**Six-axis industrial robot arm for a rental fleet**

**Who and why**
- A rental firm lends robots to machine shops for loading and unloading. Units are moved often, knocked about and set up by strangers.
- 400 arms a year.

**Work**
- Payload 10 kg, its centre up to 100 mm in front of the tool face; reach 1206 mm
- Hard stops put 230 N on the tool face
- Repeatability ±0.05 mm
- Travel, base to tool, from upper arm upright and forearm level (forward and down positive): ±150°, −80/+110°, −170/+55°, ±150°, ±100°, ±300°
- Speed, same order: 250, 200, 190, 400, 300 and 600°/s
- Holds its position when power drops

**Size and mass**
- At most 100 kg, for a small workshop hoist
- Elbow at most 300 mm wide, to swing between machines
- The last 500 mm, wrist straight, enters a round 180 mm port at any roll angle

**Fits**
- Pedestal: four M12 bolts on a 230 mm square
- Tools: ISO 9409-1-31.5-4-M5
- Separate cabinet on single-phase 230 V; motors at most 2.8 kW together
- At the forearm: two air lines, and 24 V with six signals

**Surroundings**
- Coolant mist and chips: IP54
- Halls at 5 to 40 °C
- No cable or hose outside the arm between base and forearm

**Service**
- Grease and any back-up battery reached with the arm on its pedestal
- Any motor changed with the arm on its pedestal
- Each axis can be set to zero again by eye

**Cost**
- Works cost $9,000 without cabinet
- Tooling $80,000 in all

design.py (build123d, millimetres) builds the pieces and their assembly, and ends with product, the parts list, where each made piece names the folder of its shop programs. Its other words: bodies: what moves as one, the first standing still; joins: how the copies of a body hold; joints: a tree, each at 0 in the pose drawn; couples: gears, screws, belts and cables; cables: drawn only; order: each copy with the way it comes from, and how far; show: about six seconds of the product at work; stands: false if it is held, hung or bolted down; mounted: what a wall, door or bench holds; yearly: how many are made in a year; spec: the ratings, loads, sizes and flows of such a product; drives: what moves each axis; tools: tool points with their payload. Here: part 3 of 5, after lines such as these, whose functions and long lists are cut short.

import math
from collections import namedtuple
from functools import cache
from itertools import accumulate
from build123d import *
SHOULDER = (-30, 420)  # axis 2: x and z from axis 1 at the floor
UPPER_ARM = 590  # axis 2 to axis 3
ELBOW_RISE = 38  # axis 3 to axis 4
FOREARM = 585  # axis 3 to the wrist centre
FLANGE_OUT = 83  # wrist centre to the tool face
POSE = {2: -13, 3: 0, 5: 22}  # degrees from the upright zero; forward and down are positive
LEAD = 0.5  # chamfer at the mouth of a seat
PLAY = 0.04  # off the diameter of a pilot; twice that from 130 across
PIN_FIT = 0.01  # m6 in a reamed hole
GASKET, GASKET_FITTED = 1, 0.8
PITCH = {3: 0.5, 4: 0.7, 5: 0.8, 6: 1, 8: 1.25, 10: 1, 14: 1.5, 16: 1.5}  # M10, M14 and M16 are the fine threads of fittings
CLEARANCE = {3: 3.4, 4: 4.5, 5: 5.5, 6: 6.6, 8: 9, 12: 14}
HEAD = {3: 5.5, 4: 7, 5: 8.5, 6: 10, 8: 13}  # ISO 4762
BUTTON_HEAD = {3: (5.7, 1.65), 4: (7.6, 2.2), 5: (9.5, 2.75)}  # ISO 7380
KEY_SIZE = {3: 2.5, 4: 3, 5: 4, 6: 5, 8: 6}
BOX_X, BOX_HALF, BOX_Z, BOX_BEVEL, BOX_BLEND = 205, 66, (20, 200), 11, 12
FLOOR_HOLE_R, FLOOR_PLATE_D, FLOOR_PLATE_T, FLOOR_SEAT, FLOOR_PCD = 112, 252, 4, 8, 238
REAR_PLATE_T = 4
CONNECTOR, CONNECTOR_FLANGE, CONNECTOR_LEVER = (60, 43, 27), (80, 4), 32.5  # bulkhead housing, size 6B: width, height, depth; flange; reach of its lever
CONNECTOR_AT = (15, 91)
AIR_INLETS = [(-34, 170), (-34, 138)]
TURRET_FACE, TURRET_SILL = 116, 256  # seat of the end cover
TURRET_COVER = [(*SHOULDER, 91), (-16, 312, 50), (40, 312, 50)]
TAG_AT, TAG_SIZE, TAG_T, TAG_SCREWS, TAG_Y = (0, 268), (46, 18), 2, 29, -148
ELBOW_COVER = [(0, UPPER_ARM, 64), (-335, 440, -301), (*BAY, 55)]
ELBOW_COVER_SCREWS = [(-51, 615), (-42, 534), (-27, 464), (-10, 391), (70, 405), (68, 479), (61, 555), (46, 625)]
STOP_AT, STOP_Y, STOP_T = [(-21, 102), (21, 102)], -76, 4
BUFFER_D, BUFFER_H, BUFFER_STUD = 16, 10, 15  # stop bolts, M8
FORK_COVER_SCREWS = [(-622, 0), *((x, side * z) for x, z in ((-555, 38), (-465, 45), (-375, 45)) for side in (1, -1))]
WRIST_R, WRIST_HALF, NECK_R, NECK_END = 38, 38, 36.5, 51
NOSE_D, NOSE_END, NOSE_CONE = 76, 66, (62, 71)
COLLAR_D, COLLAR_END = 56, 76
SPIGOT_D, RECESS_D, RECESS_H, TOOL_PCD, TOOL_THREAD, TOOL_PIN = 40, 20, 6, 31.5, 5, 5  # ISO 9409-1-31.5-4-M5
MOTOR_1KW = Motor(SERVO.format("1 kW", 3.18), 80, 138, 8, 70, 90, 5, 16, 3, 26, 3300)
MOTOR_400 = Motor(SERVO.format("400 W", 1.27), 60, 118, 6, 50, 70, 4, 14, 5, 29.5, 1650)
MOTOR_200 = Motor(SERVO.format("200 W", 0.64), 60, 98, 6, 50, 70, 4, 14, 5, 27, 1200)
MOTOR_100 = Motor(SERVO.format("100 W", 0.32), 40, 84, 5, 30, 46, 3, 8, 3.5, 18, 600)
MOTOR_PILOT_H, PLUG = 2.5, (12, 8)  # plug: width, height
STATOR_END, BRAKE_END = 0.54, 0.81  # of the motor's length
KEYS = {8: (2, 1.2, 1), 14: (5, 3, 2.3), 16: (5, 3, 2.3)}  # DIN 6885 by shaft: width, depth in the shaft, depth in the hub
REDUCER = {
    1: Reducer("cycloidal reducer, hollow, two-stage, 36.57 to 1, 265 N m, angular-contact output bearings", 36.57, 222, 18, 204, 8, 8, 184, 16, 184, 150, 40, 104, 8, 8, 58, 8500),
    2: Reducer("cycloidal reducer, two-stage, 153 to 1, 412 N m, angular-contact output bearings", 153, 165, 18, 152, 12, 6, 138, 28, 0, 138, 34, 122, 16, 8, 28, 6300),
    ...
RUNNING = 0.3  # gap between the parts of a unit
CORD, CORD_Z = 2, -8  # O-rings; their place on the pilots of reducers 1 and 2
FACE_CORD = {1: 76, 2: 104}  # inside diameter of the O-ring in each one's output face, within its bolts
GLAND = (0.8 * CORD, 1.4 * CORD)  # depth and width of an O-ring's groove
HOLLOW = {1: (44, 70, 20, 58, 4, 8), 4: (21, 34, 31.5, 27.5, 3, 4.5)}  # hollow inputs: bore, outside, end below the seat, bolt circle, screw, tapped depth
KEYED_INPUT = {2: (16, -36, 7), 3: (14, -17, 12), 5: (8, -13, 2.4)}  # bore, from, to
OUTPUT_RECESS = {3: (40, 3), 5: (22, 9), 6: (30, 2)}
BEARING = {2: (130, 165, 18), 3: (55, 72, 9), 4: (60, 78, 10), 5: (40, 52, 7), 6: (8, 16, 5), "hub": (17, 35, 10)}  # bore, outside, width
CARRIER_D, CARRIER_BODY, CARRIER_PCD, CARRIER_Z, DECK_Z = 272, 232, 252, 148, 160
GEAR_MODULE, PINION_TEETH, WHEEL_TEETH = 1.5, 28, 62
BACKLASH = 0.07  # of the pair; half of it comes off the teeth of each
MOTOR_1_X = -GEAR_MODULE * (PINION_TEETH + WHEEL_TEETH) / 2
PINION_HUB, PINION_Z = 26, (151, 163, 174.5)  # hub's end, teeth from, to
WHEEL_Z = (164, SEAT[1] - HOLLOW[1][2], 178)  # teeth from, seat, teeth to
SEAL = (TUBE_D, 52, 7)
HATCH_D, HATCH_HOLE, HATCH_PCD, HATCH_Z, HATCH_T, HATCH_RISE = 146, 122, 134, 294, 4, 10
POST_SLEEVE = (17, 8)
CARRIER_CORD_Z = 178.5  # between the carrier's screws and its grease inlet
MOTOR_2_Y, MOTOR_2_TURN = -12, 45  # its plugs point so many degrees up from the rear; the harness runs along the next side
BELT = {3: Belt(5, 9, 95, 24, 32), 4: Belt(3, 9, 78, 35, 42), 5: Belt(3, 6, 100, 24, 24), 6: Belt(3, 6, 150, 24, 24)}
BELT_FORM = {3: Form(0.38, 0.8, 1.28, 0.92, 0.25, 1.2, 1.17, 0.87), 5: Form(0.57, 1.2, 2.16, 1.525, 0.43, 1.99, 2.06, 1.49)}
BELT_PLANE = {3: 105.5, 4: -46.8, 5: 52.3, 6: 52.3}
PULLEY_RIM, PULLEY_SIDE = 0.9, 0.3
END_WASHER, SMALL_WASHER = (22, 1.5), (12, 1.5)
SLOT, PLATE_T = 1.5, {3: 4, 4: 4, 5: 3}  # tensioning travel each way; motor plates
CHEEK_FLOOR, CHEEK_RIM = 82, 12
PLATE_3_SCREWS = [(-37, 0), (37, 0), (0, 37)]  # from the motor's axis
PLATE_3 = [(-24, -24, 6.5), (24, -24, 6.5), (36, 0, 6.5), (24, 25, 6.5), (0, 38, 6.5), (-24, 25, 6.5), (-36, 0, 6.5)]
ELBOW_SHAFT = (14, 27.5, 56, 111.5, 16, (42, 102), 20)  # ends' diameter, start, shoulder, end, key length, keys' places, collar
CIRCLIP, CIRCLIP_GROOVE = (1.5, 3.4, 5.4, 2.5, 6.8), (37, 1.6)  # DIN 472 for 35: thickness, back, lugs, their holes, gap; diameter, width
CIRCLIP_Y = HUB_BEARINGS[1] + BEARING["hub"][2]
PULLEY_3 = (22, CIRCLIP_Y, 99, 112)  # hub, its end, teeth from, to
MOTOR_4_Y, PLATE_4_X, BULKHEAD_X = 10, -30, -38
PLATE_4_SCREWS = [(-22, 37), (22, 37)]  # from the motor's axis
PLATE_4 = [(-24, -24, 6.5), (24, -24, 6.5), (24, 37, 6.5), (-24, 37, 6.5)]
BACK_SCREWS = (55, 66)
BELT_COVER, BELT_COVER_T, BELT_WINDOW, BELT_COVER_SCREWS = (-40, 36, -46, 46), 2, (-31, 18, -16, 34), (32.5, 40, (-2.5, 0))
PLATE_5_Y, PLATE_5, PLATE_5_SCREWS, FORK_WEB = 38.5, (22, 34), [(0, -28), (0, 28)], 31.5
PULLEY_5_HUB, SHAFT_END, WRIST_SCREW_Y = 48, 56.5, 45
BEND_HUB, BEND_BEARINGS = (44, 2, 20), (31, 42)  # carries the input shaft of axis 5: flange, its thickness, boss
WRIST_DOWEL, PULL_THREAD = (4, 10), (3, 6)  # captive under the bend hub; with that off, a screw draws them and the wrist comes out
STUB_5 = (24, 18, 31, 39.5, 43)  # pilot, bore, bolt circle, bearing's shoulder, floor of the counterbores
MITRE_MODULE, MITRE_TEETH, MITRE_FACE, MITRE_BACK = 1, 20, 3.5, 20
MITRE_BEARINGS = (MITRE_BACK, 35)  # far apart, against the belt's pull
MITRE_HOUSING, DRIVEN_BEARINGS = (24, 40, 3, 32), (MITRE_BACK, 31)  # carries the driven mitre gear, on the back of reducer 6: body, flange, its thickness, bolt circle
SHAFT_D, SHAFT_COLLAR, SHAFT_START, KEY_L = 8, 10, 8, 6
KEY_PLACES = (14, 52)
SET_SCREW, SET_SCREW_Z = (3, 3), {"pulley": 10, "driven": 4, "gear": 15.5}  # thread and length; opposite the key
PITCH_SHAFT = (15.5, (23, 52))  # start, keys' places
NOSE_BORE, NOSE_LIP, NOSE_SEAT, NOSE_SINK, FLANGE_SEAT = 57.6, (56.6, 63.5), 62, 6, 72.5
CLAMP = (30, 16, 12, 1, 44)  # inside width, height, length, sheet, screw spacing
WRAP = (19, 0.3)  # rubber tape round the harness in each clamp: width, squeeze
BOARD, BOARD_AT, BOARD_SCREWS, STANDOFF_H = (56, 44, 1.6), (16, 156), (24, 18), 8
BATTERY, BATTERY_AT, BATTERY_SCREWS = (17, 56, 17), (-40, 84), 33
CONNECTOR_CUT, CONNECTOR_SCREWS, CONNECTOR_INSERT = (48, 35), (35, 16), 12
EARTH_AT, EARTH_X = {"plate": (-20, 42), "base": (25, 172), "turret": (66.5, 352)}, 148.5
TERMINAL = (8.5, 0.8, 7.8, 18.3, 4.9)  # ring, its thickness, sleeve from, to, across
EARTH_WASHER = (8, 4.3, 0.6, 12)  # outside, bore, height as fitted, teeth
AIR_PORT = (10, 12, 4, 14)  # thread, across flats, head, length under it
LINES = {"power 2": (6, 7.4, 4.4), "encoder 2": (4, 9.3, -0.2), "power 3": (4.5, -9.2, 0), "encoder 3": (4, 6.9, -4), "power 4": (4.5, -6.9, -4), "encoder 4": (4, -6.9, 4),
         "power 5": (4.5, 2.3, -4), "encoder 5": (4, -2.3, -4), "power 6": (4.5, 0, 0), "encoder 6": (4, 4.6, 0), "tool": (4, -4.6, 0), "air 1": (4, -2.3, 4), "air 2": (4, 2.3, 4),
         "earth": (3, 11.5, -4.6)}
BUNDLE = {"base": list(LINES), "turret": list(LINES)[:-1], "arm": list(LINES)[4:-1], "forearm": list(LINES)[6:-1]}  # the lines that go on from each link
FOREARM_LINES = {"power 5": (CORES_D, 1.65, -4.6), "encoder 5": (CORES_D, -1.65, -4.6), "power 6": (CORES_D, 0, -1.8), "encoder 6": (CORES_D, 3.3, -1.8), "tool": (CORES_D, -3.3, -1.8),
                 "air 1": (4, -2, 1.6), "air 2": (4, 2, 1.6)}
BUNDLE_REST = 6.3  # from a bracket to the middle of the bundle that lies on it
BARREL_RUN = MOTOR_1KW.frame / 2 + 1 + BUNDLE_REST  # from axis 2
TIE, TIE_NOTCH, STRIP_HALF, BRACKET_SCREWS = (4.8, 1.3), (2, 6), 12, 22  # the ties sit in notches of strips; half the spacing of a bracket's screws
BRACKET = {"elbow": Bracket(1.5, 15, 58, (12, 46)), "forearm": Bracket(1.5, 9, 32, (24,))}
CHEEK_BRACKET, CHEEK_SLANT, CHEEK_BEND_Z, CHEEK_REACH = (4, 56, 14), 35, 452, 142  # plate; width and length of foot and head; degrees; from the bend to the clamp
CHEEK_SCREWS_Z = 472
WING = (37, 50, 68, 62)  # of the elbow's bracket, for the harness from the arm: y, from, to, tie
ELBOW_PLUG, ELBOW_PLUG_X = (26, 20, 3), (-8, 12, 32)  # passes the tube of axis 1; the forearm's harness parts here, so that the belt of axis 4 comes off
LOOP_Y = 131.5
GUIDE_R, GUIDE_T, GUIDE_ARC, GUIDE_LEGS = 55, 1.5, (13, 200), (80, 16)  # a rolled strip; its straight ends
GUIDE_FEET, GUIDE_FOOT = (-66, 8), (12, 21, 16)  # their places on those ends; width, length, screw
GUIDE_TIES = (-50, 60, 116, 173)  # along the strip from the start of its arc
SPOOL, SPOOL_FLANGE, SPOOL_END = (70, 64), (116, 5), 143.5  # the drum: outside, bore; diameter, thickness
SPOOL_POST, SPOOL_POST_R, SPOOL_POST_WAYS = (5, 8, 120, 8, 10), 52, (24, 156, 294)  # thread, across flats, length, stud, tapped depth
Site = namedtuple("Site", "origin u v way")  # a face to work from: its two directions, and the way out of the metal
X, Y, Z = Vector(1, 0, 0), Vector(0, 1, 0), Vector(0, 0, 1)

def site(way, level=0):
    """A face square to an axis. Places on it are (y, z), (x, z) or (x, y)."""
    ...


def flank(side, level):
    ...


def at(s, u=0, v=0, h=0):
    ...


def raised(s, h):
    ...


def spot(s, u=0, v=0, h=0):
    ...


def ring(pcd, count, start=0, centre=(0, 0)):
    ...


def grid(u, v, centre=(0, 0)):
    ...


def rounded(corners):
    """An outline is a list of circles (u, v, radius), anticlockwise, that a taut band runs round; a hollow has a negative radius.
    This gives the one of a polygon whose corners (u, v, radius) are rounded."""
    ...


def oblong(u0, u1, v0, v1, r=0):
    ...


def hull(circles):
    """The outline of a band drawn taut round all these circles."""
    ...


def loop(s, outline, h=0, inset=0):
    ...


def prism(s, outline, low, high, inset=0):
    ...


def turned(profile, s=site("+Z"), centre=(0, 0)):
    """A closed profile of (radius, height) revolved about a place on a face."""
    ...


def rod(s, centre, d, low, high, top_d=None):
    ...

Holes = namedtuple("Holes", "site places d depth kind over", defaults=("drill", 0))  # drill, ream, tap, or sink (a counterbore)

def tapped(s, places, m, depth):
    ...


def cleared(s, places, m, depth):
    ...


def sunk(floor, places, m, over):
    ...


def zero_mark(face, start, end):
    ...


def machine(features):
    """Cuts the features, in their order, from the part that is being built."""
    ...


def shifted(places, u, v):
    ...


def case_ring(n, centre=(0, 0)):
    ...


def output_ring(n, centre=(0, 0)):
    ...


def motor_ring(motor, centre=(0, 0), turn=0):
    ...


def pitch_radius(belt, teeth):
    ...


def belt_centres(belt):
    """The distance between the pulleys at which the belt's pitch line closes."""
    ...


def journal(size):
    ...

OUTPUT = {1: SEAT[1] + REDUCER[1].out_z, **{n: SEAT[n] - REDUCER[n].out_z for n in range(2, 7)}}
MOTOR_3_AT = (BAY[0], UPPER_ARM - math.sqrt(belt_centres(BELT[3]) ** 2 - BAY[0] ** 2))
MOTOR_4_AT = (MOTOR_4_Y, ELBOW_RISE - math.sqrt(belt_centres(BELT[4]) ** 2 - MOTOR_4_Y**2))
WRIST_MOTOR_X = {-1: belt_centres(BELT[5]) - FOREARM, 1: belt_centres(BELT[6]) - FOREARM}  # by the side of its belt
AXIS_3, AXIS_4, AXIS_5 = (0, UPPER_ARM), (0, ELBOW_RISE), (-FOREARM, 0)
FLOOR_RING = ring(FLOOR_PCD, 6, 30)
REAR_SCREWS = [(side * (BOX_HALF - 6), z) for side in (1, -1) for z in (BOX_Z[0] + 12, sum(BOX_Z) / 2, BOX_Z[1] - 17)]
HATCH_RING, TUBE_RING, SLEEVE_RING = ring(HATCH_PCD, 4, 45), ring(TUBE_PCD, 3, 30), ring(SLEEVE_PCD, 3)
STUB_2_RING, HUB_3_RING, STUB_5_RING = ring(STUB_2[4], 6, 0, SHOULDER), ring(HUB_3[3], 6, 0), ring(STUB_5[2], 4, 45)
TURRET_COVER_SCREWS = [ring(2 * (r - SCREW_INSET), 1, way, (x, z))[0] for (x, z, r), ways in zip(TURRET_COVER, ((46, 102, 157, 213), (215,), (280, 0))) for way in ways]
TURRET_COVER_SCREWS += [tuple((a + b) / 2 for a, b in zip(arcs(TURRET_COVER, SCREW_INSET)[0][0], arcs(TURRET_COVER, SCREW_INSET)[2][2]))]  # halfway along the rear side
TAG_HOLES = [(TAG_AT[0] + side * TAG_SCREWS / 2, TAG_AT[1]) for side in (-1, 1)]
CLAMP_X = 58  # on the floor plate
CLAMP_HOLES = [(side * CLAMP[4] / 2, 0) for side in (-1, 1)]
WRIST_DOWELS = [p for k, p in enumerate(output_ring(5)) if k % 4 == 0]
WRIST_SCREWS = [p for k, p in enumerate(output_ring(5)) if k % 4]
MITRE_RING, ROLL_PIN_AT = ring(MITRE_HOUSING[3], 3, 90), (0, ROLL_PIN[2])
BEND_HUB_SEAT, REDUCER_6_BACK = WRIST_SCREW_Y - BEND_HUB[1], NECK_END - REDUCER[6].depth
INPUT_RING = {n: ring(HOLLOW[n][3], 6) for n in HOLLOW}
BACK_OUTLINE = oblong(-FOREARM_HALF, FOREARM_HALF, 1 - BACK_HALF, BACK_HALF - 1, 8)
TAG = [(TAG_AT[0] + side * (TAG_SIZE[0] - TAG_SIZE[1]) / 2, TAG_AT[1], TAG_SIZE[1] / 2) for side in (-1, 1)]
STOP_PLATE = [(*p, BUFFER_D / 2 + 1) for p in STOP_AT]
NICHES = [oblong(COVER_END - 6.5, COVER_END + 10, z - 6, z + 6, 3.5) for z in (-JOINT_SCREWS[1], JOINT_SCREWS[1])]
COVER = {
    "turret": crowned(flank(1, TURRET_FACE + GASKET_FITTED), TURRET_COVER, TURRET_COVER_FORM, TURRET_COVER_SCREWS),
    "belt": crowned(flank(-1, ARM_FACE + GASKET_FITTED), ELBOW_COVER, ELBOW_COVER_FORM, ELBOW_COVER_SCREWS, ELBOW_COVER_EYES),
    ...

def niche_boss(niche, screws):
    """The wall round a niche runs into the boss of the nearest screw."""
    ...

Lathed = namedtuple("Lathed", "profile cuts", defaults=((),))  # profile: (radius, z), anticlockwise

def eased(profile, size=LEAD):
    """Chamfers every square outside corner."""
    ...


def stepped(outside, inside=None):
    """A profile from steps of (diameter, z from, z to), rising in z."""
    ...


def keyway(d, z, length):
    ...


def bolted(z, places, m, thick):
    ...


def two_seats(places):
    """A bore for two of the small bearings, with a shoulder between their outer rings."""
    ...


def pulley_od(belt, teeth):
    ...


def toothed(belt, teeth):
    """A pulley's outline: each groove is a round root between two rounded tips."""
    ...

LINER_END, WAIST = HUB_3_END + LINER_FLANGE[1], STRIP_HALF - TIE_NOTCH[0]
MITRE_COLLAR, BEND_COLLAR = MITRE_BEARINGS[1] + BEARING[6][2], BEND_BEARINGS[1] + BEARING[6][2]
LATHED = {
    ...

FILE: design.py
    "stub 5": Lathed(stepped([(STUB_5[0] - PLAY, MITRE_BACK, WRIST_HALF), (BEARING[5][0] + 3, WRIST_HALF, STUB_5[3]), (journal(5), STUB_5[3], STUB_5[3] + BEARING[5][2])],
                             [*two_seats(MITRE_BEARINGS), (STUB_5[1], MITRE_COLLAR, STUB_5[3] + BEARING[5][2])]),
                     [sunk(site("+Z", STUB_5[4]), STUB_5_RING, 3, 4), bolted(STUB_5[4], STUB_5_RING, 3, STUB_5[4] - WRIST_HALF)]),
    "hub 5": Lathed(stepped([(OUTPUT_RECESS[5][0] - PLAY, BEND_BEARINGS[0], BEND_HUB_SEAT), (BEND_HUB[0], BEND_HUB_SEAT, WRIST_SCREW_Y), (BEND_HUB[2], WRIST_SCREW_Y, BEND_COLLAR)], two_seats(BEND_BEARINGS)),
                    [bolted(WRIST_SCREW_Y, WRIST_SCREWS, 3, BEND_HUB[1])]),
    "shaft 5": Lathed(stepped([(SHAFT_D - PLAY, PITCH_SHAFT[0], BEND_BEARINGS[0]), (journal(6), BEND_BEARINGS[0], BEND_COLLAR), (SHAFT_COLLAR, BEND_COLLAR, PULLEY_5_HUB), (SHAFT_D - PLAY, PULLEY_5_HUB, SHAFT_END)]),
                      [*(keyway(SHAFT_D, z, KEY_L) for z in PITCH_SHAFT[1]), tapped(site("-Z", PITCH_SHAFT[0]), [(0, 0)], 3, 8)]),
    "housing 6": Lathed(stepped([(MITRE_HOUSING[0] - PLAY, MITRE_BACK, REDUCER_6_BACK - MITRE_HOUSING[2]), (MITRE_HOUSING[1], REDUCER_6_BACK - MITRE_HOUSING[2], REDUCER_6_BACK)], two_seats(DRIVEN_BEARINGS)),
                        [bolted(REDUCER_6_BACK, MITRE_RING, 3, MITRE_HOUSING[2])]),
    "shaft 6": Lathed(stepped([(journal(6), SHAFT_START, MITRE_COLLAR), (SHAFT_COLLAR, MITRE_COLLAR, PULLEY_5_HUB), (SHAFT_D - PLAY, PULLEY_5_HUB, SHAFT_END)]),
                      [keyway(SHAFT_D, z, KEY_L) for z in KEY_PLACES]),
    "nose": Lathed(eased([(NOSE_D / 2, NECK_END + 0.2), (NOSE_D / 2, NOSE_END), (NOSE_CONE[0] / 2, NOSE_CONE[1]), (NOSE_LIP[0] / 2, NOSE_CONE[1]), (NOSE_LIP[0] / 2, NOSE_LIP[1]), (NOSE_BORE / 2, NOSE_LIP[1]),
                          (NOSE_BORE / 2, NECK_END + REDUCER[6].flange), (REDUCER[6].od / 2 + PLAY, NECK_END + REDUCER[6].flange), (REDUCER[6].od / 2 + PLAY, NECK_END + 0.2)]),
                   [Holes(site("+Z", NOSE_SEAT), case_ring(6), NOSE_SINK, 0, "sink", 10), bolted(NOSE_SEAT, case_ring(6), 3, NOSE_SEAT - NECK_END - REDUCER[6].flange),
                    zero_mark(site("+Z", NOSE_CONE[1]), (0, 1 - NOSE_LIP[0] / 2), (0, -NOSE_CONE[0] / 2 - 4))]),
    "flange": Lathed(stepped([(OUTPUT_RECESS[6][0] - PLAY, -OUTPUT[6] - 1.6, -OUTPUT[6]), (COLLAR_D, -OUTPUT[6], COLLAR_END), (SPIGOT_D, COLLAR_END, FLANGE_OUT)],
                             [(0, -OUTPUT[6] - 1.6, FLANGE_OUT - RECESS_H), (RECESS_D, FLANGE_OUT - RECESS_H, FLANGE_OUT)]),
                     [sunk(site("+Z", FLANGE_SEAT), output_ring(6), 3, 4), bolted(FLANGE_SEAT, output_ring(6), 3, FLANGE_SEAT + OUTPUT[6]),
                      tapped(site("+Z", FLANGE_OUT), ring(TOOL_PCD, 4, 45), TOOL_THREAD, 8), Holes(site("+Z", FLANGE_OUT), ring(TOOL_PCD, 1, 270), TOOL_PIN, 6, "ream"),
                      zero_mark(site("+Z", COLLAR_END), (0, -SPIGOT_D / 2 - 3), (0, -COLLAR_D / 2 - 1))]),
}


def hub_keyway(d, low, high):
    width, _, deep = KEYS[d]
    return prism(site("+Z"), oblong(0, d / 2 + deep, -width / 2, width / 2), low, high)


def tooth_half(module, teeth, radius, backlash):
    """Half the angle of an involute tooth at that radius."""
    pitch, slope = module * teeth / 2, math.radians(20)
    here = math.acos(min(pitch * math.cos(slope) / radius, 1))
    return (math.pi * module / 2 - backlash) / (2 * pitch) + math.tan(slope) - slope - math.tan(here) + here


def tooth_gaps(teeth, low, high):
    pitch = GEAR_MODULE * teeth / 2
    radii = [pitch + GEAR_MODULE * k for k in (-1.25, -1.1, -0.9, 0, 1.1)]
    ways = [math.pi / teeth - tooth_half(GEAR_MODULE, teeth, r, BACKLASH / 2) for r in radii]
    ways[:2] = [ways[2] - 0.3 * GEAR_MODULE / pitch, ways[2] - 0.07 * GEAR_MODULE / pitch]
    a, b = ([Vector(r * math.cos(w), side * r * math.sin(w), low) for r, w in zip(radii, ways)] for side in (1, -1))
    edges = [Edge.make_three_point_arc(*flank_[k:k + 3]) for flank_ in (a, b) for k in (0, 2)] + [Edge.make_line(a[k], b[k]) for k in (0, 4)]
    gap = Solid.extrude(Face(Wire(edges)), Z * (high - low))
    return [gap.rotate(Axis.Z, (k + 0.5) * 360 / teeth) for k in range(teeth)]


def lathed(name, *more):
    with BuildPart() as piece:
        with BuildSketch(Plane.XZ):
            Polygon(*LATHED[name].profile, align=None)
        revolve(axis=Axis.Z)
        machine(LATHED[name].cuts)
        for solids in more:
            add(solids, mode=Mode.SUBTRACT)
    return piece.part


def cord_groove(d, z):
    """For an O-ring on a pilot, squeezed by a fifth."""
    floor, half = d / 2 - GLAND[0], GLAND[1] / 2
    return turned([(floor, z - half), (d, z - half), (d, z + half), (floor, z + half)])


def make_reducer_carrier():
    return lathed("carrier", cord_groove(CARRIER_BODY, CARRIER_CORD_Z))


def make_pinion():
    return lathed("pinion", tooth_gaps(PINION_TEETH, *PINION_Z[1:]), hub_keyway(MOTOR_1KW.shaft, PINION_Z[0], PINION_Z[2]))


def make_centre_wheel():
    return lathed("wheel", tooth_gaps(WHEEL_TEETH, WHEEL_Z[0], WHEEL_Z[2]))


def make_cable_tube():
    return lathed("tube")


def make_turret_hatch():
    return lathed("hatch")


def make_shoulder_stub():
    return lathed("stub 2")


def make_shoulder_drum():
    return lathed("drum")


def make_elbow_liner():
    return lathed("liner")


def make_elbow_drive_hub():
    return lathed("hub 3", round_(CIRCLIP_GROOVE[0], CIRCLIP_Y, CIRCLIP_Y + CIRCLIP_GROOVE[1]))


def make_elbow_stub():
    return lathed("stub 3")


def make_elbow_shaft():
    return lathed("shaft 3")


def from_pulley_bar(n, *more):
    with BuildPart() as pulley:
        with BuildSketch():
            add(Face(loop(TOP, toothed(BELT[n], BELT[n].large))))
        extrude(amount=PULLEY_3[3] + 1)
        add(lathed(f"pulley {n}", *more), mode=Mode.INTERSECT)
    return pulley.part


def make_elbow_pulley():
    return from_pulley_bar(3, hub_keyway(ELBOW_SHAFT[0], PULLEY_3[1], PULLEY_3[3]))


def make_roll_pulley():
    return from_pulley_bar(4)


def make_roll_stub():
    return lathed("stub 4")


def make_roll_spacer():
    return lathed("spacer 4")


def make_cable_sleeve():
    return lathed("sleeve")


def make_wrist_stub():
    return lathed("stub 5")


def make_bend_hub():
    return lathed("hub 5")


def make_mitre_housing():
    return lathed("housing 6")


def make_bend_shaft():
    return lathed("shaft 5")


def make_mitre_shaft():
    return lathed("shaft 6")


def make_wrist_nose():
    return lathed("nose")


def make_tool_flange():
    return lathed("flange")


# ================================================================ flat pieces, on z = 0
Flat = namedtuple("Flat", "outline t windows cuts", defaults=((),))
TOP = site("+Z")


def holes(places, d):
    return [[(*p, d / 2)] for p in places]


def slots(places, m, along):
    return [[(u + k * SLOT * along[0], v + k * SLOT * along[1], CLEARANCE[m] / 2) for k in (-1, 1)] for u, v in places]


def motor_plate(outline, t, motor, screws, along):
    return Flat(outline, t, [*holes([(0, 0)], motor.pilot + 0.3), *slots(screws, 4, along)], [tapped(raised(TOP, t), motor_ring(motor), motor.m, t + 1.5)])


REAR_OUTLINE = rounded([(y, z, 5) for y, z in ((-BOX_HALF, BOX_Z[0] + 1), (BOX_HALF, BOX_Z[0] + 1), (BOX_HALF, BOX_Z[1] - BOX_BEVEL), (BOX_HALF - BOX_BEVEL, BOX_Z[1]),
                                                (BOX_BEVEL - BOX_HALF, BOX_Z[1]), (-BOX_HALF, BOX_Z[1] - BOX_BEVEL))])
CONNECTOR_HOLES, BOARD_HOLES = grid(*CONNECTOR_SCREWS, CONNECTOR_AT), grid(*BOARD_SCREWS, BOARD_AT)
BATTERY_HOLES = [(BATTERY_AT[0], BATTERY_AT[1] + side * BATTERY_SCREWS) for side in (-1, 1)]
FLAT = {
    "floor": Flat([(0, 0, FLOOR_PLATE_D / 2)], FLOOR_PLATE_T, holes(FLOOR_RING, CLEARANCE[4]), [tapped(raised(TOP, FLOOR_PLATE_T), [(CLAMP_X, u) for u, _ in CLAMP_HOLES], 4, FLOOR_PLATE_T + 1.5)]),
    "rear": Flat(REAR_OUTLINE, REAR_PLATE_T, [*holes(REAR_SCREWS, CLEARANCE[4]), shifted(oblong(-CONNECTOR_CUT[0] / 2, CONNECTOR_CUT[0] / 2, -CONNECTOR_CUT[1] / 2, CONNECTOR_CUT[1] / 2, 4), *CONNECTOR_AT)],
                 [tapped(raised(TOP, REAR_PLATE_T), places, m, REAR_PLATE_T + 2 * PITCH[m]) for places, m in ((BOARD_HOLES + BATTERY_HOLES, 3), ([*CONNECTOR_HOLES, EARTH_AT["plate"]], 4), (AIR_INLETS, AIR_PORT[0]))]),
    "tag": Flat(TAG, TAG_T, holes(TAG_HOLES, CLEARANCE[4])),
    "stop": Flat(STOP_PLATE, STOP_T, holes(STOP_AT, CLEARANCE[8])),
    "belt cover": Flat(oblong(*BELT_COVER, 6), BELT_COVER_T, holes(grid(*BELT_COVER_SCREWS), CLEARANCE[3])),
    "washer": Flat([(0, 0, END_WASHER[0] / 2)], END_WASHER[1], holes([(0, 0)], CLEARANCE[5])),
    "small washer": Flat([(0, 0, SMALL_WASHER[0] / 2)], SMALL_WASHER[1], holes([(0, 0)], CLEARANCE[3])),
    "plate 3": motor_plate(PLATE_3, PLATE_T[3], MOTOR_400, PLATE_3_SCREWS, (0, 1)),
    "plate 4": motor_plate(PLATE_4, PLATE_T[4], MOTOR_200, PLATE_4_SCREWS, (0, 1)),
    "plate 5": motor_plate(oblong(-PLATE_5[0], PLATE_5[0], -PLATE_5[1], PLATE_5[1], 5), PLATE_T[5], MOTOR_100, PLATE_5_SCREWS, (1, 0)),
    "board": Flat(oblong(-BOARD[0] / 2, BOARD[0] / 2, -BOARD[1] / 2, BOARD[1] / 2), BOARD[2], holes(grid(*BOARD_SCREWS), 3.2)),
}


def flat(name):
    f = FLAT[name]
    with BuildPart() as piece:
        with BuildSketch():
            add(Face(loop(TOP, f.outline)))
            add([Face(loop(TOP, window)) for window in f.windows], mode=Mode.SUBTRACT)
        extrude(amount=f.t)
        machine(f.cuts)
    return piece.part


def make_floor_plate():
    return flat("floor")


def make_connector_plate():
    return flat("rear")


def make_turret_plate():
    return flat("tag")


def make_stop_plate():
    return flat("stop")


def make_roll_belt_cover():
    return flat("belt cover")


@cache
def make_end_washer():
    return flat("washer")


def make_bend_washer():
    return flat("small washer")


def make_elbow_motor_plate():
    return flat("plate 3")


def make_roll_motor_plate():
    return flat("plate 4")


@cache
def make_wrist_motor_plate():
    return flat("plate 5")


def make_battery_board():
    return flat("board")


def gasket(outline, band, screws, m, niches=()):
    with BuildPart() as seal:
        with BuildSketch(mode=Mode.PRIVATE) as window:
            add(Face(loop(TOP, outline, inset=band)))
            with Locations(screws):
                Circle(CLEARANCE[m] / 2 + 3.5, mode=Mode.SUBTRACT)
            for niche in niches:
                add(Face(loop(TOP, niche_boss(niche, screws))), mode=Mode.SUBTRACT)
        with BuildSketch():
            add(Face(loop(TOP, outline, inset=0.6)))
            add(window.sketch, mode=Mode.SUBTRACT)
            with Locations(screws):
                Circle(CLEARANCE[m] / 2, mode=Mode.SUBTRACT)
        extrude(amount=GASKET)
    return seal.part


def make_floor_gasket():
    return gasket(FLAT["floor"].outline, 12, FLOOR_RING, 4)


def make_hatch_gasket():
    return gasket([(0, 0, HATCH_D / 2)], 10, HATCH_RING, 4)


def make_roll_belt_gasket():
    return gasket(FLAT["belt cover"].outline, 8, grid(*BELT_COVER_SCREWS), 3)


def make_connector_gasket():
    return gasket(REAR_OUTLINE, 10, REAR_SCREWS, 4)


def make_turret_gasket():
    return gasket(TURRET_COVER, 7, TURRET_COVER_SCREWS, 4)


@cache
def make_elbow_gasket():
    return gasket(ELBOW_COVER, 7, ELBOW_COVER_SCREWS, 4)


def make_back_gasket():
    return gasket(BACK_OUTLINE, 6, grid(*BACK_SCREWS), 4)


@cache
def make_forearm_gasket():
    return gasket(COVER["fork"].outline, 5, FORK_COVER_SCREWS, 3, NICHES)


@cache
def make_harness_clamp():
    """A hat of sheet over the harness, bent at a radius of one thickness."""
    width, high, length, t, spacing = CLAMP
    w, end = width / 2, spacing / 2 + 6
    half = [(w, high, t), (w, 0, 2 * t), (end, 0, 0), (end, t, 0), (w + t, t, t), (w + t, high + t, 2 * t)]
    with BuildPart() as clamp:
        add(prism(site("+Y"), rounded(half + [(-u, v, r) for u, v, r in half[::-1]]), -length / 2, length / 2))
        with Locations((-spacing / 2, 0, t), (spacing / 2, 0, t)):
            Hole(CLEARANCE[4] / 2)
    return clamp.part


def bracket(link, middle=0):
    """An angle of sheet that the harness is tied to, bent at a radius of one thickness; the middle of its strip may lie to one side."""
    t, rise, length, ties = BRACKET[link]
    with BuildPart() as angle:
        with BuildSketch():
            SlotCenterToCenter(2 * BRACKET_SCREWS, 2 * CLEARANCE[4])
            with Locations((-BRACKET_SCREWS, 0), (BRACKET_SCREWS, 0)):
                Circle(CLEARANCE[4] / 2, mode=Mode.SUBTRACT)
        extrude(amount=t)
        end = [(rise, length, 0), (rise - t, length, 0)]
        add(prism(site("+X", middle), rounded([(CLEARANCE[4] - 1, 0, 0), (rise, 0, 2 * t), *end, (rise - t, t, t), (CLEARANCE[4] - 1, t, 0)]), -STRIP_HALF, STRIP_HALF))
        with Locations([(middle + side * STRIP_HALF, rise, z) for side in (-1, 1) for z in ties]):
            Box(2 * TIE_NOTCH[0], 4 * t, TIE_NOTCH[1], mode=Mode.SUBTRACT)
    return angle.part


def make_tie_bracket():
    return bracket("forearm")


def on_guide(s):
    """The guide's inner face, that far along the strip from the start of its arc; the guide's own frame is the one at 0."""
    rolled = min(max(s, 0), math.radians(GUIDE_ARC[1] - GUIDE_ARC[0]) * GUIDE_R)
    return Pos(0, 0, -GUIDE_R) * Rot(0, math.degrees(rolled / GUIDE_R), 0) * Pos(s - rolled, 0, GUIDE_R)


GUIDE_ROLLED, GUIDE_SOLE = math.radians(GUIDE_ARC[1] - GUIDE_ARC[0]) * GUIDE_R, LOOP_Y - TURRET_FACE
GUIDE_STANDS = [on_guide(start + place) for start, place in zip((0, GUIDE_ROLLED), GUIDE_FEET)]


def make_loop_guide():
    t, (width, length, screw) = GUIDE_T, GUIDE_FOOT
    with BuildPart(mode=Mode.PRIVATE) as foot:
        add(prism(site("+X"), rounded([(STRIP_HALF - 1, 0, 0), (GUIDE_SOLE, 0, 2 * t), (GUIDE_SOLE, length, 0), (GUIDE_SOLE - t, length, 0), (GUIDE_SOLE - t, t, t), (STRIP_HALF - 1, t, 0)]), -width / 2, width / 2))
        machine([cleared(site("+Y", GUIDE_SOLE), [(0, screw)], 4, t)])
    with BuildPart() as guide:
        with BuildSketch(Plane.YZ):
            Rectangle(2 * STRIP_HALF, t, align=(Align.CENTER, Align.MIN))
        revolve(axis=Axis((0, 0, -GUIDE_R), Y), revolution_arc=GUIDE_ARC[1] - GUIDE_ARC[0])
        for start, run in zip((-GUIDE_LEGS[0], GUIDE_ROLLED), GUIDE_LEGS):
            with Locations(on_guide(start)):
                Box(run, 2 * STRIP_HALF, t, align=(Align.MIN, Align.CENTER, Align.MIN))
        with Locations(GUIDE_STANDS):
            add(foot.part)
        with Locations([on_guide(s) * Pos(0, side * STRIP_HALF, 0) for s in GUIDE_TIES for side in (-1, 1)]):
            Box(TIE_NOTCH[1], 2 * TIE_NOTCH[0], 4 * t, mode=Mode.SUBTRACT)
    return guide.part


SLANT = Site(Vector(0, 0, CHEEK_BRACKET[0]), X, Y.rotate(Axis.X, -CHEEK_SLANT), Z.rotate(Axis.X, -CHEEK_SLANT))  # the outer face of the cheek's bracket, from its bend
CHEEK_CLAMP_HOLES = tapped(SLANT, shifted(CLAMP_HOLES, 0, CHEEK_REACH), 4, CHEEK_BRACKET[0] + 1.5)


def make_cheek_bracket():
    """Its foot lies on z = 0, with y down the arm; bent at a radius of one thickness."""
    (t, width, length), screws = CHEEK_BRACKET, CHEEK_BEND_Z - CHEEK_SCREWS_Z
    knee, tip = -t * math.tan(math.radians(CHEEK_SLANT / 2)), [tuple(at(SLANT, 0, CHEEK_REACH, h))[1:] for h in (-t, 0)]
    end = oblong(-width / 2, width / 2, -length / 2, length / 2, 3)
    with BuildPart() as stay:
        add(prism(site("+X"), rounded([(screws, 0, 0), (knee, 0, t), (*tip[0], 0), (*tip[1], 0), (0, t, 2 * t), (screws, t, 0)]), -STRIP_HALF, STRIP_HALF))
        add([prism(TOP, shifted(end, 0, screws), 0, t), prism(SLANT, shifted(end, 0, CHEEK_REACH), -t, 0)])
        machine([cleared(raised(TOP, t), shifted(CLAMP_HOLES, 0, screws), 4, t), CHEEK_CLAMP_HOLES])
    return stay.part


def make_elbow_bracket():
    (t, rise, length, _), (y, start, end, tie) = BRACKET["elbow"], WING
    top, middle = site("+Y", rise), y - MOTOR_4_Y
    with BuildPart() as tray:
        add(bracket("elbow", -MOTOR_4_Y))
        add([prism(top, oblong(-MOTOR_4_Y, middle, start, length), -t, 0), prism(top, oblong(middle - STRIP_HALF, middle + STRIP_HALF, start, end), -t, 0)])
        with Locations([(middle + side * STRIP_HALF, rise, tie) for side in (-1, 1)]):
            Box(2 * TIE_NOTCH[0], 4 * t, TIE_NOTCH[1], mode=Mode.SUBTRACT)
    return tray.part


# ================================================================ bought parts
UP = (Align.CENTER, Align.CENTER, Align.MIN)


def round_(d, low, high):
    return rod(TOP, (0, 0), d, low, high)


def square(size, r=0):
    return oblong(-size / 2, size / 2, -size / 2, size / 2, r)


def thread(m, start, end, male=False):
    return {"male": male, "d": m, "pitch": PITCH[m], "from": list(start), "to": list(end)}


def key_on(d, low, high):
    width, deep, _ = KEYS[d]
    return prism(TOP, oblong(0, d / 2 + width - deep, -width / 2, width / 2), low, high)


@cache
def make_screw(m, length, button=False):
    across, high = BUTTON_HEAD[m] if button else (HEAD[m], m)
    crown = [(across / 2, 0.15 * high), (0.45 * across, 0.4 * high), (0.22 * across + 0.4, high)] if button else [(across / 2, 0.9 * high), (across / 2 - 0.1 * high, high)]
    with BuildPart() as screw:
        with BuildSketch(Plane.XZ):
            Polygon((0, -length), (0.4 * m, -length), (m / 2, 0.1 * m - length), (m / 2, 0), (across / 2, 0), *crown, (0, high), align=None)
        revolve(axis=Axis.Z)
        with BuildSketch(Plane.XY.offset(high)):
            RegularPolygon(KEY_SIZE[m] * (0.4 if button else 0.5), 6, major_radius=False)
        extrude(amount=-0.55 * high, mode=Mode.SUBTRACT)
    return screw.part


@cache
def make_set_screw():
    m, length = SET_SCREW
    with BuildPart() as screw:
        add(turned([(0, -length), (m / 3, -length), (m / 2, m / 6 - length), (m / 2, 0), (0, 0)]))
        with BuildSketch():
            RegularPolygon(m / 4, 6, major_radius=False)
        extrude(amount=-length / 2, mode=Mode.SUBTRACT)
    return screw.part


def set_screw_hole(kind):
    return rod(site("-X"), (0, SET_SCREW_Z[kind]), SET_SCREW[0], 0, 12)


def plug_place(motor, which):
    """The middle of the power or the encoder plug, on the motor's +x side."""
    return Vector(motor.frame / 2 + PLUG[1] / 2, 0, -motor.length * {"power": 0.44, "encoder": 0.9}[which])


def motor_plug(motor, which):
    z = plug_place(motor, which).Z
    return prism(site("+X"), oblong(-PLUG[0] / 2, PLUG[0] / 2, z - PLUG[0] / 2, z + PLUG[0] / 2, 1.5), 0.3 * motor.frame, motor.frame / 2 + PLUG[1])

def motor_body(motor, low, high):
    """Square, with its corners cut away for the flange's screws."""
    half, notch = motor.frame / 2, motor.pcd / 2 / math.sqrt(2) - HEAD[motor.m] / 2 - 0.6
    corner = [(half, notch - 2, 1), (notch, notch, 3), (notch - 2, half, 1)]
    corners = [(u * c - v * s, u * s + v * c, r) for c, s in ((1, 0), (0, 1), (-1, 0), (0, -1)) for u, v, r in corner]
    return prism(TOP, rounded(corners), low, high)


@cache
def make_motor_stator(motor):
    with BuildPart() as stator:
        add(prism(TOP, square(motor.frame, motor.frame / 8), -motor.flange, 0))
        add([round_(motor.pilot - PLAY, 0, MOTOR_PILOT_H), motor_body(motor, -STATOR_END * motor.length, -motor.flange), motor_plug(motor, "power")])
        add(round_(0.5 * motor.frame + 2 * RUNNING, -STATOR_END * motor.length, -motor.flange - 6), mode=Mode.SUBTRACT)
        Hole(motor.shaft / 2 + 1.6)
        with Locations(motor_ring(motor)):
            Hole(CLEARANCE[motor.m] / 2, motor.flange)
    return stator.part


@cache
def make_motor_rotor(motor):
    with BuildPart() as rotor:
        add([round_(motor.shaft + 3, -0.93 * motor.length, motor.shoulder), round_(motor.shaft, 0, motor.reach), key_on(motor.shaft, motor.shoulder + 2, motor.reach - 1.5)])
        add(round_(0.5 * motor.frame, RUNNING - STATOR_END * motor.length, -motor.flange - 6 - RUNNING))
        if motor.shaft > 8:
            add(round_(5, motor.reach - 13, motor.reach), mode=Mode.SUBTRACT)
    return rotor.part


@cache
def make_motor_brake(motor):
    with BuildPart() as brake:
        add(motor_body(motor, -BRAKE_END * motor.length, -STATOR_END * motor.length))
        Hole(motor.shaft / 2 + 1.6, motor.length)
    return brake.part


@cache
def make_motor_encoder(motor):
    with BuildPart() as encoder:
        add(round_(0.75 * motor.frame, -motor.length, -BRAKE_END * motor.length))
        chamfer(encoder.edges().sort_by(Axis.Z)[0], 2)
        add(motor_plug(motor, "encoder"))
        add(round_(motor.shaft + 3.2, -0.94 * motor.length, 0), mode=Mode.SUBTRACT)
    return encoder.part


def cam_room(n, gap=0):
    r = REDUCER[n]
    return round_(0.66 * r.body + 2 * gap, -0.6 * r.depth - gap, -0.05 * r.depth + gap)


def output_floor(n):
    return 0.25 * REDUCER[n].flange


def case_extras(n):
    """Tapped holes in the back of reducer 6."""
    return [tapped(site("-Z", -REDUCER[n].depth), MITRE_RING, 3, 4)] if n == 6 else []


def make_reducer_case(n):
    r = REDUCER[n]
    with BuildPart() as case:
        add(round_(r.body - PLAY * (1 + (r.body > 130)), -r.depth, 0))
        chamfer(case.edges().sort_by(Axis.Z)[0], 0.8)
        add(round_(r.od, 0, r.flange))
        if r.top:
            add(round_(r.top, r.flange, r.out_z - 3))
        add([round_(r.out_d + 2 * RUNNING, output_floor(n) - RUNNING, r.out_z), cam_room(n, RUNNING), round_(r.hole, -r.depth, r.out_z)], mode=Mode.SUBTRACT)
        if n in HOLLOW:
            add(round_(HOLLOW[n][1] + 2 * RUNNING, -r.depth, 12 + RUNNING - HOLLOW[n][2]), mode=Mode.SUBTRACT)
        if n < 3:
            add(cord_groove(r.body, CORD_Z), mode=Mode.SUBTRACT)
        machine([cleared(raised(TOP, r.flange), case_ring(n), r.m, r.flange), *case_extras(n)])
    return case.part


def output_holes(n):
    r = REDUCER[n]
    return WRIST_SCREWS if n == 5 else output_ring(n), 1.5 * r.out_m if n == 4 else min(2.2 * r.out_m + 1, r.out_z - output_floor(n) - 1)


def make_reducer_output(n):
    r, (places, deep) = REDUCER[n], output_holes(n)
    with BuildPart() as output:
        add(round_(r.out_d - PLAY, output_floor(n), r.out_z))
        chamfer(output.edges().filter_by(GeomType.CIRCLE), LEAD)
        Hole(r.hole / 2)
        if n in OUTPUT_RECESS:
            add(round_(OUTPUT_RECESS[n][0], r.out_z - OUTPUT_RECESS[n][1], r.out_z), mode=Mode.SUBTRACT)
        if n in FACE_CORD:
            inner, floor = FACE_CORD[n] / 2 + (CORD - GLAND[1]) / 2, r.out_z - GLAND[0]
            add(turned([(inner, floor), (inner + GLAND[1], floor), (inner + GLAND[1], r.out_z), (inner, r.out_z)]), mode=Mode.SUBTRACT)
        add([rod(raised(TOP, r.out_z), p, r.out_m, -deep, 0) for p in places], mode=Mode.SUBTRACT)
        if n == 5:
            add([rod(raised(TOP, r.out_z), p, WRIST_DOWEL[0], -deep, 0) for p in WRIST_DOWELS], mode=Mode.SUBTRACT)
    return output.part


def make_reducer_input(n):
    r, shaft = REDUCER[n], REDUCER[n].hole - 0.2
    with BuildPart() as driver:
        add(cam_room(n))
        if n in HOLLOW:
            bore, end, below, _, m, deep = HOLLOW[n]
            add([round_(shaft, -below, r.out_z - 2), round_(end - PLAY, -below, 12 - below)])
            Hole(bore / 2)
            add([rod(TOP, p, m, -below, deep - below) for p in INPUT_RING[n]], mode=Mode.SUBTRACT)
        elif n in KEYED_INPUT:
            bore, low, high = KEYED_INPUT[n]
            add(round_(shaft, low, high))
            add([round_(bore, low, high), hub_keyway(bore, low, high)], mode=Mode.SUBTRACT)
        else:
            add([round_(shaft, -r.depth, 8), round_(journal(6), SHAFT_START - NECK_END, 0)])
            machine([keyway(SHAFT_D, KEY_PLACES[0] - NECK_END, KEY_L)])
    return driver.part


@cache
def make_o_ring(bore, squeeze=0.2):
    with BuildPart() as seal:
        Torus(bore / 2 - (0.5 - squeeze) * CORD, CORD / 2)
    return seal.part


@cache
def make_bearing_ring(size, outer):
    bore, outside, width = BEARING[size]
    ring_t = 0.14 * (outside - bore)
    a, b, c, d = bore / 2, bore / 2 + ring_t, outside / 2 - ring_t, outside / 2
    shields = [(b + 0.05, 0.3), (c, 0.3), (c, 0), (d, 0), (d, width), (c, width), (c, width - 0.3), (b + 0.05, width - 0.3)]
    with BuildPart() as race:
        add(turned(eased(shields if outer else [(a, 0), (b, 0), (b, width), (a, width)], 0.3)))
        with Locations((0, 0, width / 2)):
            Torus((b + c) / 2, 0.75 * (c - b) + 0.08 * (not outer), mode=Mode.ADD if outer else Mode.SUBTRACT)
    return race.part


def make_hub_circlip():
    (t, back, lug, hole, gap), outer = CIRCLIP, CIRCLIP_GROOVE[0] / 2
    reach, across = outer - lug + hole, gap / 2 + hole
    turn = math.asin(across / reach)
    with BuildPart() as clip:
        with BuildSketch() as outline:
            Circle(outer + back)
            with Locations((0, -0.2 * back)):
                Circle(outer - 0.8 * back, mode=Mode.SUBTRACT)
            with Locations(Rot(0, 0, math.degrees(turn))), Locations((-gap / 4, -outer)):
                Rectangle(2 * hole + gap / 2, 2 * lug)
            mirror(about=Plane.YZ)
            Circle(outer, mode=Mode.INTERSECT)
            Rectangle(gap, 2 * outer, align=(Align.CENTER, Align.MAX), mode=Mode.SUBTRACT)
            fillet(outline.vertices(), 0.2 * back)
            with Locations([(side * across, -reach * math.cos(turn)) for side in (-1, 1)]):
                Circle(hole / 2, mode=Mode.SUBTRACT)
        extrude(amount=t)
    return clip.part


def make_tube_seal():
    bore, outside, width = SEAL
    with BuildPart() as seal:
        add(turned([(bore / 2 + 1, 0), (outside / 2, 0), (outside / 2, width), (outside / 2 - 1.5, width), (outside / 2 - 1.5, 1.5), (bore / 2 + 2.5, 1.5), (bore / 2 + 2, width - 1), (bore / 2 - 0.3, width - 2)]))
    return seal.part


@cache
def make_motor_pulley(n):
    """Flanged, with a keyed hub that starts on z = 0."""
    belt, motor = BELT[n], {3: MOTOR_400, 4: MOTOR_200, 5: MOTOR_100}[n]
    middle = abs(BELT_PLANE[n]) - {3: CHEEK_FLOOR, 4: -PLATE_4_X - PLATE_T[4], 5: PLATE_5_Y}[n] - motor.shoulder
    half, od, length = belt.width / 2 + PULLEY_SIDE, pulley_od(belt, belt.small), motor.reach - motor.shoulder + 0.5 * (n < 5)
    with BuildPart() as pulley:
        with BuildSketch(Plane.XY.offset(middle - half)):
            add(Face(loop(TOP, toothed(belt, belt.small))))
        extrude(amount=2 * half)
        add([round_(motor.shaft + 8, 0, length), round_(od + 4, middle - half - PULLEY_RIM, middle - half), round_(od + 4, middle + half, middle + half + PULLEY_RIM)])
        add([round_(motor.shaft, 0, length), hub_keyway(motor.shaft, 0, length)], mode=Mode.SUBTRACT)
        if n == 5:
            add(set_screw_hole("pulley"), mode=Mode.SUBTRACT)
    return pulley.part


@cache
def make_driven_pulley():
    """Without flanges, so that the belt slides on and off."""
    belt, length = BELT[5], SHAFT_END - PULLEY_5_HUB
    with BuildPart() as pulley:
        with BuildSketch():
            add(Face(loop(TOP, toothed(belt, belt.large))))
        extrude(amount=length)
        add([round_(SHAFT_D, 0, length), hub_keyway(SHAFT_D, 0, length), set_screw_hole("driven")], mode=Mode.SUBTRACT)
    return pulley.part


def belt_point(belt, s, h=0):
    """The point s along the pitch line and h outside it; the driven pulley is at the origin, the motor's along +x."""
    r1, r2, centres = pitch_radius(belt, belt.large), pitch_radius(belt, belt.small), belt_centres(belt)
    a = math.asin((r1 - r2) / centres)
    run, wrap = centres * math.cos(a), r2 * (math.pi - 2 * a)
    if s < run:
        return (r1 + h) * math.sin(a) + s * math.cos(a), (r1 + h) * math.cos(a) - s * math.sin(a)
    if s < run + wrap:
        t = math.pi / 2 - a - (s - run) / r2
        return centres + (r2 + h) * math.cos(t), (r2 + h) * math.sin(t)
    s -= run + wrap
    if s < run:
        return centres + (r2 + h) * math.sin(a) - s * math.cos(a), -(r2 + h) * math.cos(a) - s * math.sin(a)
    t = a - math.pi / 2 - (s - run) / r1
    return (r1 + h) * math.cos(t), (r1 + h) * math.sin(t)


def belt_phases(belt):
    """Degrees at which a tooth of the belt lies on the driven pulley and on the motor's."""
    teeth = [belt_point(belt, (k + 0.5) * belt.pitch) for k in range(belt.teeth)]
    a, b = min(teeth), max(teeth)
    return math.degrees(math.atan2(a[1], a[0])), math.degrees(math.atan2(b[1], b[0] - belt_centres(belt)))


def make_belt(n):
    belt, form = BELT[n], BELT_FORM[BELT[n].pitch]
    foot, bulge = form.crown + form.tip, form.tip * math.sqrt(0.5)
    fillet_ = [(foot, 0), (foot - bulge, form.tip - bulge), (form.crown, form.tip)]
    tooth = [*((-s, deep) for s, deep in fillet_), (0, form.high), *fillet_[::-1]]  # three arcs: fillet, crown, fillet
    teeth = [[belt_point(belt, (k + 0.5) * belt.pitch + s, -form.land - deep) for s, deep in tooth] for k in range(belt.teeth)]
    inside = [edge for points, after in zip(teeth, teeth[1:] + teeth) for edge in (*(Edge.make_three_point_arc(*points[k:k + 3]) for k in (0, 2, 4)), Edge.make_line(points[-1], after[0]))]
    with BuildPart() as band:
        with BuildSketch(Plane.XY.offset(-belt.width / 2)):
            add(Face(loop(TOP, [(0, 0, pitch_radius(belt, belt.large) + form.back), (belt_centres(belt), 0, pitch_radius(belt, belt.small) + form.back)]), [Wire(inside)]))
        extrude(amount=belt.width)
    return band.part


@cache
def make_mitre_gear():
    """Its cones meet at the origin; the teeth are those of the spur gear on the back cone."""
    pitch, spur = MITRE_MODULE * MITRE_TEETH / 2, MITRE_TEETH * math.sqrt(2)
    cone = pitch * math.sqrt(2)
    steps = [(math.tan(math.pi / 4 + math.atan(k * MITRE_MODULE / cone)), math.sqrt(2) * tooth_half(MITRE_MODULE, spur, cone + k * MITRE_MODULE, 0.06)) for k in (-1.25, -0.5, 0.25, 1)]
    outline = [(slope, math.tau * k / MITRE_TEETH + side * half) for k in range(MITRE_TEETH) for side in (-1, 1) for slope, half in steps[::-side]]
    toe, heel = 2 * pitch - MITRE_FACE * math.sqrt(2), 2 * pitch
    with BuildPart() as gear:
        add(Solid.make_loft([Wire.make_polygon([(z * s * math.cos(a), z * s * math.sin(a), z) for s, a in outline]) for z in (6, 12)], ruled=True))
        add(turned([(0, SHAFT_START + 0.4), (toe - SHAFT_START - 0.4, SHAFT_START + 0.4), (toe - 6.5, 6.5), (heel - 6.5, 6.5), (heel - 11.5, 11.5), (0, 11.5)]), mode=Mode.INTERSECT)
        add([round_(SHAFT_D + 6, 11, MITRE_BACK - 1), round_(SHAFT_D + 2.4, 11, MITRE_BACK)])
        add([round_(SHAFT_D, 0, MITRE_BACK), hub_keyway(SHAFT_D, 0, MITRE_BACK), set_screw_hole("gear")], mode=Mode.SUBTRACT)
    return gear.part


@cache
def make_key(d, length):
    width, deep, _ = KEYS[d]
    with BuildPart() as key:
        add(prism(site("+X", d / 2 - deep), keyway(d, 0, length).outline, 0, width))
    return key.part


@cache
def make_dowel(d, length):
    with BuildPart() as dowel:
        Cylinder(d / 2, length, align=UP)
        chamfer(dowel.edges().filter_by(GeomType.CIRCLE), d / 10)
    return dowel.part


@cache
def make_pull_dowel():
    with BuildPart() as dowel:
        add(make_dowel(WRIST_DOWEL[0] + PIN_FIT, WRIST_DOWEL[1]))
        add(round_(PULL_THREAD[0], 0, PULL_THREAD[1]), mode=Mode.SUBTRACT)
    return dowel.part


@cache
def make_stop_bolt():
    with BuildPart() as bolt:
        add(turned(stepped([(8, -BUFFER_STUD, 0), (BUFFER_D, 0, BUFFER_H)])))
        with BuildSketch(Plane.XY.offset(BUFFER_H)):
            RegularPolygon(KEY_SIZE[8] / 2, 6, major_radius=False)
        extrude(amount=-KEY_SIZE[8], mode=Mode.SUBTRACT)
    return bolt.part


@cache
def make_taper_plug(m, length, key):
    with BuildPart() as plug:
        add(turned(stepped([(m, -length, 0)])))
        with BuildSketch():
            RegularPolygon(key / 2, 6, major_radius=False)
        extrude(amount=-length / 2, mode=Mode.SUBTRACT)
    return plug.part


def make_post_buffer():
    with BuildPart() as buffer:
        add(turned(stepped([(POST_SLEEVE[0], 0, POST_SLEEVE[1])], [(8.2, 0, POST_SLEEVE[1])])))
    return buffer.part


def centred(width, high, r):
    return oblong(-width / 2, width / 2, -high / 2, high / 2, r)


def make_main_connector():
    (width, high, deep), (length, flange) = CONNECTOR, CONNECTOR_FLANGE
    with BuildPart() as connector:
        add(prism(TOP, oblong(-width / 2 - 1, width / 2 + 1, -CONNECTOR_LEVER, 0, 3), flange + 2, deep))
        add(prism(TOP, oblong(-width / 2 + 1, width / 2 - 1, 3 - CONNECTOR_LEVER, 0, 1), flange, deep), mode=Mode.SUBTRACT)
        add([prism(TOP, centred(length, high, 4), 0, flange), prism(TOP, centred(width, high, 4), 0, deep), prism(TOP, centred(*CONNECTOR_CUT, 4), -CONNECTOR_INSERT, 0, 0.5)])
        add(prism(TOP, centred(*CONNECTOR_CUT, 3), deep / 2, deep), mode=Mode.SUBTRACT)
        machine([cleared(raised(TOP, flange), grid(*CONNECTOR_SCREWS), 4, flange)])
        with Locations((0, 0, deep / 2)), GridLocations(4, 5.5, 11, 5):
            Box(1.6, 1.6, 8, align=UP)
    return connector.part


@cache
def make_air_port():
    m, flats, head, length = AIR_PORT
    with BuildPart() as port:
        with BuildSketch():
            RegularPolygon(flats / 2, 6, major_radius=False)
        extrude(amount=head)
        add(round_(m, -length, 0))
        add([round_(4, -length, head), round_(5, head - 6, head)], mode=Mode.SUBTRACT)
    return port.part


def make_tool_socket():
    with BuildPart() as socket:
        add(turned(stepped([(16, -10, 0), (23, 0, 3), (12, 3, 11)], [(4, -10, -6), (0, -6, 4), (9, 4, 11)])))
    return socket.part


@cache
def make_earth_terminal():
    across, t, start, end, sleeve = TERMINAL
    with BuildPart() as terminal:
        with BuildSketch():
            add(Face(loop(TOP, [(0, 0, across / 2), (start + 1, 0, 1.5)])))
            Circle(2.15, mode=Mode.SUBTRACT)
        extrude(amount=t)
        add(rod(site("+X"), (0, sleeve / 2), sleeve, start, end))
    return terminal.part


@cache
def make_earth_washer():
    outside, bore, high, teeth = EARTH_WASHER
    with BuildPart() as washer:
        with BuildSketch():
            Circle(outside / 2)
            Circle(bore / 2, mode=Mode.SUBTRACT)
            with PolarLocations(outside / 2, teeth):
                Rectangle(1.8, 0.4, mode=Mode.SUBTRACT)
        extrude(amount=high)
    return washer.part


def plug_section(floor=0):
    return shifted(centred(*ELBOW_PLUG), 0, floor + ELBOW_PLUG[1] / 2)


def make_elbow_plug(k):
    """One half of the pair, along the roll axis, on the bracket."""
    with BuildPart() as plug:
        add(prism(site("+X"), plug_section(MOTOR_4_AT[1] + PLATE_4_SCREWS[0][1] + BRACKET["elbow"].rise), *ELBOW_PLUG_X[k:k + 2]))
        chamfer(plug.faces().filter_by(Axis.X).edges(), LEAD)
    return plug.part


def bundle(link, lift=0, up=1):
    lines = FOREARM_LINES if link == "forearm" else LINES
    return [(u, lift + up * v, d / 2) for d, u, v in (lines[name] for name in BUNDLE[link])]


def strap(inside, head):
    """A cable tie closed round these circles; its head lies that way (u, v) from them."""
    outline, (width, t) = hull(inside), TIE
    with BuildPart() as tie:
        add(prism(TOP, outline, -width / 2, width / 2, -t))
        u, v, r = max(outline, key=lambda c: c[0] * head[0] + c[1] * head[1] + c[2])
        with Locations(Pos(u, v) * Rot(0, 0, math.degrees(math.atan2(head[1], head[0]))) * Pos(r + 2.5, 0)):
            Box(5.6, 8, 7.9)
        add(prism(TOP, outline, -width, width), mode=Mode.SUBTRACT)
    return tie.part


def waist(t, start=-WAIST):
    return [(u, v, 0) for u in (start, WAIST) for v in (-t, 0)]


@cache
def make_cable_tie(link, load, up=1):
    """Closed round the waist of that link's bracket and the plug or bundle that lies on it; the origin is on the strip's face."""
    return strap([*waist(BRACKET[link].t), *(plug_section() if load == "plug" else bundle(load, BUNDLE_REST, up))], (1, 0))


@cache
def make_guide_tie():
    return strap([*waist(GUIDE_T + 0.05), *bundle("turret", BUNDLE_REST)], (0, 1))


def make_shoulder_tie():
    """Through the drum's slot and over its end, with the head inside."""
    wall = (SPOOL[0] - SPOOL[1]) / 2 + 0.1
    return strap([*waist(wall, LOOP_Y - SPOOL_END), (-2, -wall - 0.8, 0), *bundle("turret", BUNDLE_REST)], (0, -1))


def make_post_tie():
    """Round the harness on the side of motor 2 and the post next to it; the origin is on axis 2."""
    way = SPOOL_POST_WAYS[1] - MOTOR_2_TURN
    post = ring(SPOOL_POST[1] / math.cos(math.pi / 6), 6, way, ring(2 * SPOOL_POST_R, 1, way)[0])
    return strap([*((*p, 0) for p in post), *bundle("turret", BARREL_RUN)], (1, 0))


def make_harness_wrap(link):
    """Tape wound on the bundle until the clamp squeezes it; it stands out at both ends, over the sheet's edges."""
    length, squeeze = WRAP
    with BuildPart() as wrap:
        with BuildSketch():
            add(Face(loop(TOP, centred(*CLAMP[:2], 3), inset=-squeeze)))
            add(Face(loop(TOP, hull(bundle(link)))), mode=Mode.SUBTRACT)
        extrude(amount=length / 2, both=True)
    return wrap.part


def make_battery():
    width, length, deep = BATTERY
    with BuildPart() as pack:
        add(prism(TOP, oblong(-width / 2, width / 2, -length / 2, length / 2, 2), 0, deep))
        add(prism(TOP, [(0, side * BATTERY_SCREWS, 4.5) for side in (-1, 1)], 0, 3))
        machine([cleared(raised(TOP, 3), [(0, side * BATTERY_SCREWS) for side in (-1, 1)], 3, 3)])
    return pack.part


@cache
def make_standoff(m, flats, length, stud, deep):
    with BuildPart() as standoff:
        with BuildSketch():
            RegularPolygon(flats / 2, 6, major_radius=False)
        extrude(amount=length)
        add(round_(m, -stud, 0))
        add(round_(m, length - deep, length), mode=Mode.SUBTRACT)
    return standoff.part


BASE = TURRET = Location()
ARM = Pos(SHOULDER[0], 0, SHOULDER[1]) * Rot(0, -POSE[2], 0)
ELBOW = ARM * Pos(0, 0, UPPER_ARM) * Rot(0, -POSE[3], 0)
ROLL = ELBOW * Pos(0, 0, ELBOW_RISE)
BARREL = ARM * Rot(0, -MOTOR_2_TURN, 0)
WRIST = ROLL * Pos(-FOREARM, 0, 0) * Rot(0, -POSE[5], 0)
NEAR, FAR, AHEAD = site("-Y"), site("+Y"), site("-X")


def along(place, way=Z):
    return (place * Pos(way)).position - place.position


def aimed(s, centre, toward):
    """On a face, with x toward another place on it."""
    return Plane(at(s, *centre), x_dir=at(s, *toward) - at(s, *centre), z_dir=s.way).location


def beside(s, centre, side):
    return aimed(s, centre, (centre[0] + side[0], centre[1] + side[1]))


# each belt's frame: on the driven axis in the link's middle plane, x toward the motor, z along the shafts
DRIVE = {3: ARM * aimed(NEAR, AXIS_3, MOTOR_3_AT), 4: ELBOW * aimed(AHEAD, AXIS_4, MOTOR_4_AT),
         5: ROLL * aimed(NEAR, AXIS_5, (0, 0)), 6: ROLL * aimed(FAR, AXIS_5, (0, 0))}
FLANGE_AT = {3: CHEEK_FLOOR, 4: -PLATE_4_X - PLATE_T[4], 5: PLATE_5_Y, 6: PLATE_5_Y}
DRIVEN = {n: DRIVE[n] * Rot(0, 0, belt_phases(BELT[n])[0]) for n in BELT}
MOTOR = {1: MOTOR_1KW, 2: MOTOR_1KW, 3: MOTOR_400, 4: MOTOR_200, 5: MOTOR_100, 6: MOTOR_100}
STATOR = {  # x toward the plugs
    1: beside(site("+Z", CARRIER_Z), (MOTOR_1_X, 0), (0, 1)),
    2: BARREL * spot(site("-Y", MOTOR_2_Y)),
    3: ARM * beside(flank(-1, CHEEK_FLOOR), MOTOR_3_AT, (0, -1)),
    4: ELBOW * beside(raised(AHEAD, FLANGE_AT[4]), MOTOR_4_AT, (0, 1)),
    5: ROLL * spot(flank(-1, PLATE_5_Y), WRIST_MOTOR_X[-1]),
    6: ROLL * spot(flank(1, PLATE_5_Y), WRIST_MOTOR_X[1]),
}
PINION = Pos(MOTOR_1_X, 0, 0) * Rot(0, 0, 180 / PINION_TEETH)
ROTOR = {1: PINION * Pos(0, 0, CARRIER_Z), 2: ARM * spot(site("-Y", MOTOR_2_Y)),
         **{n: DRIVE[n] * Pos(belt_centres(BELT[n]), 0, FLANGE_AT[n]) * Rot(0, 0, belt_phases(BELT[n])[1]) for n in BELT}}
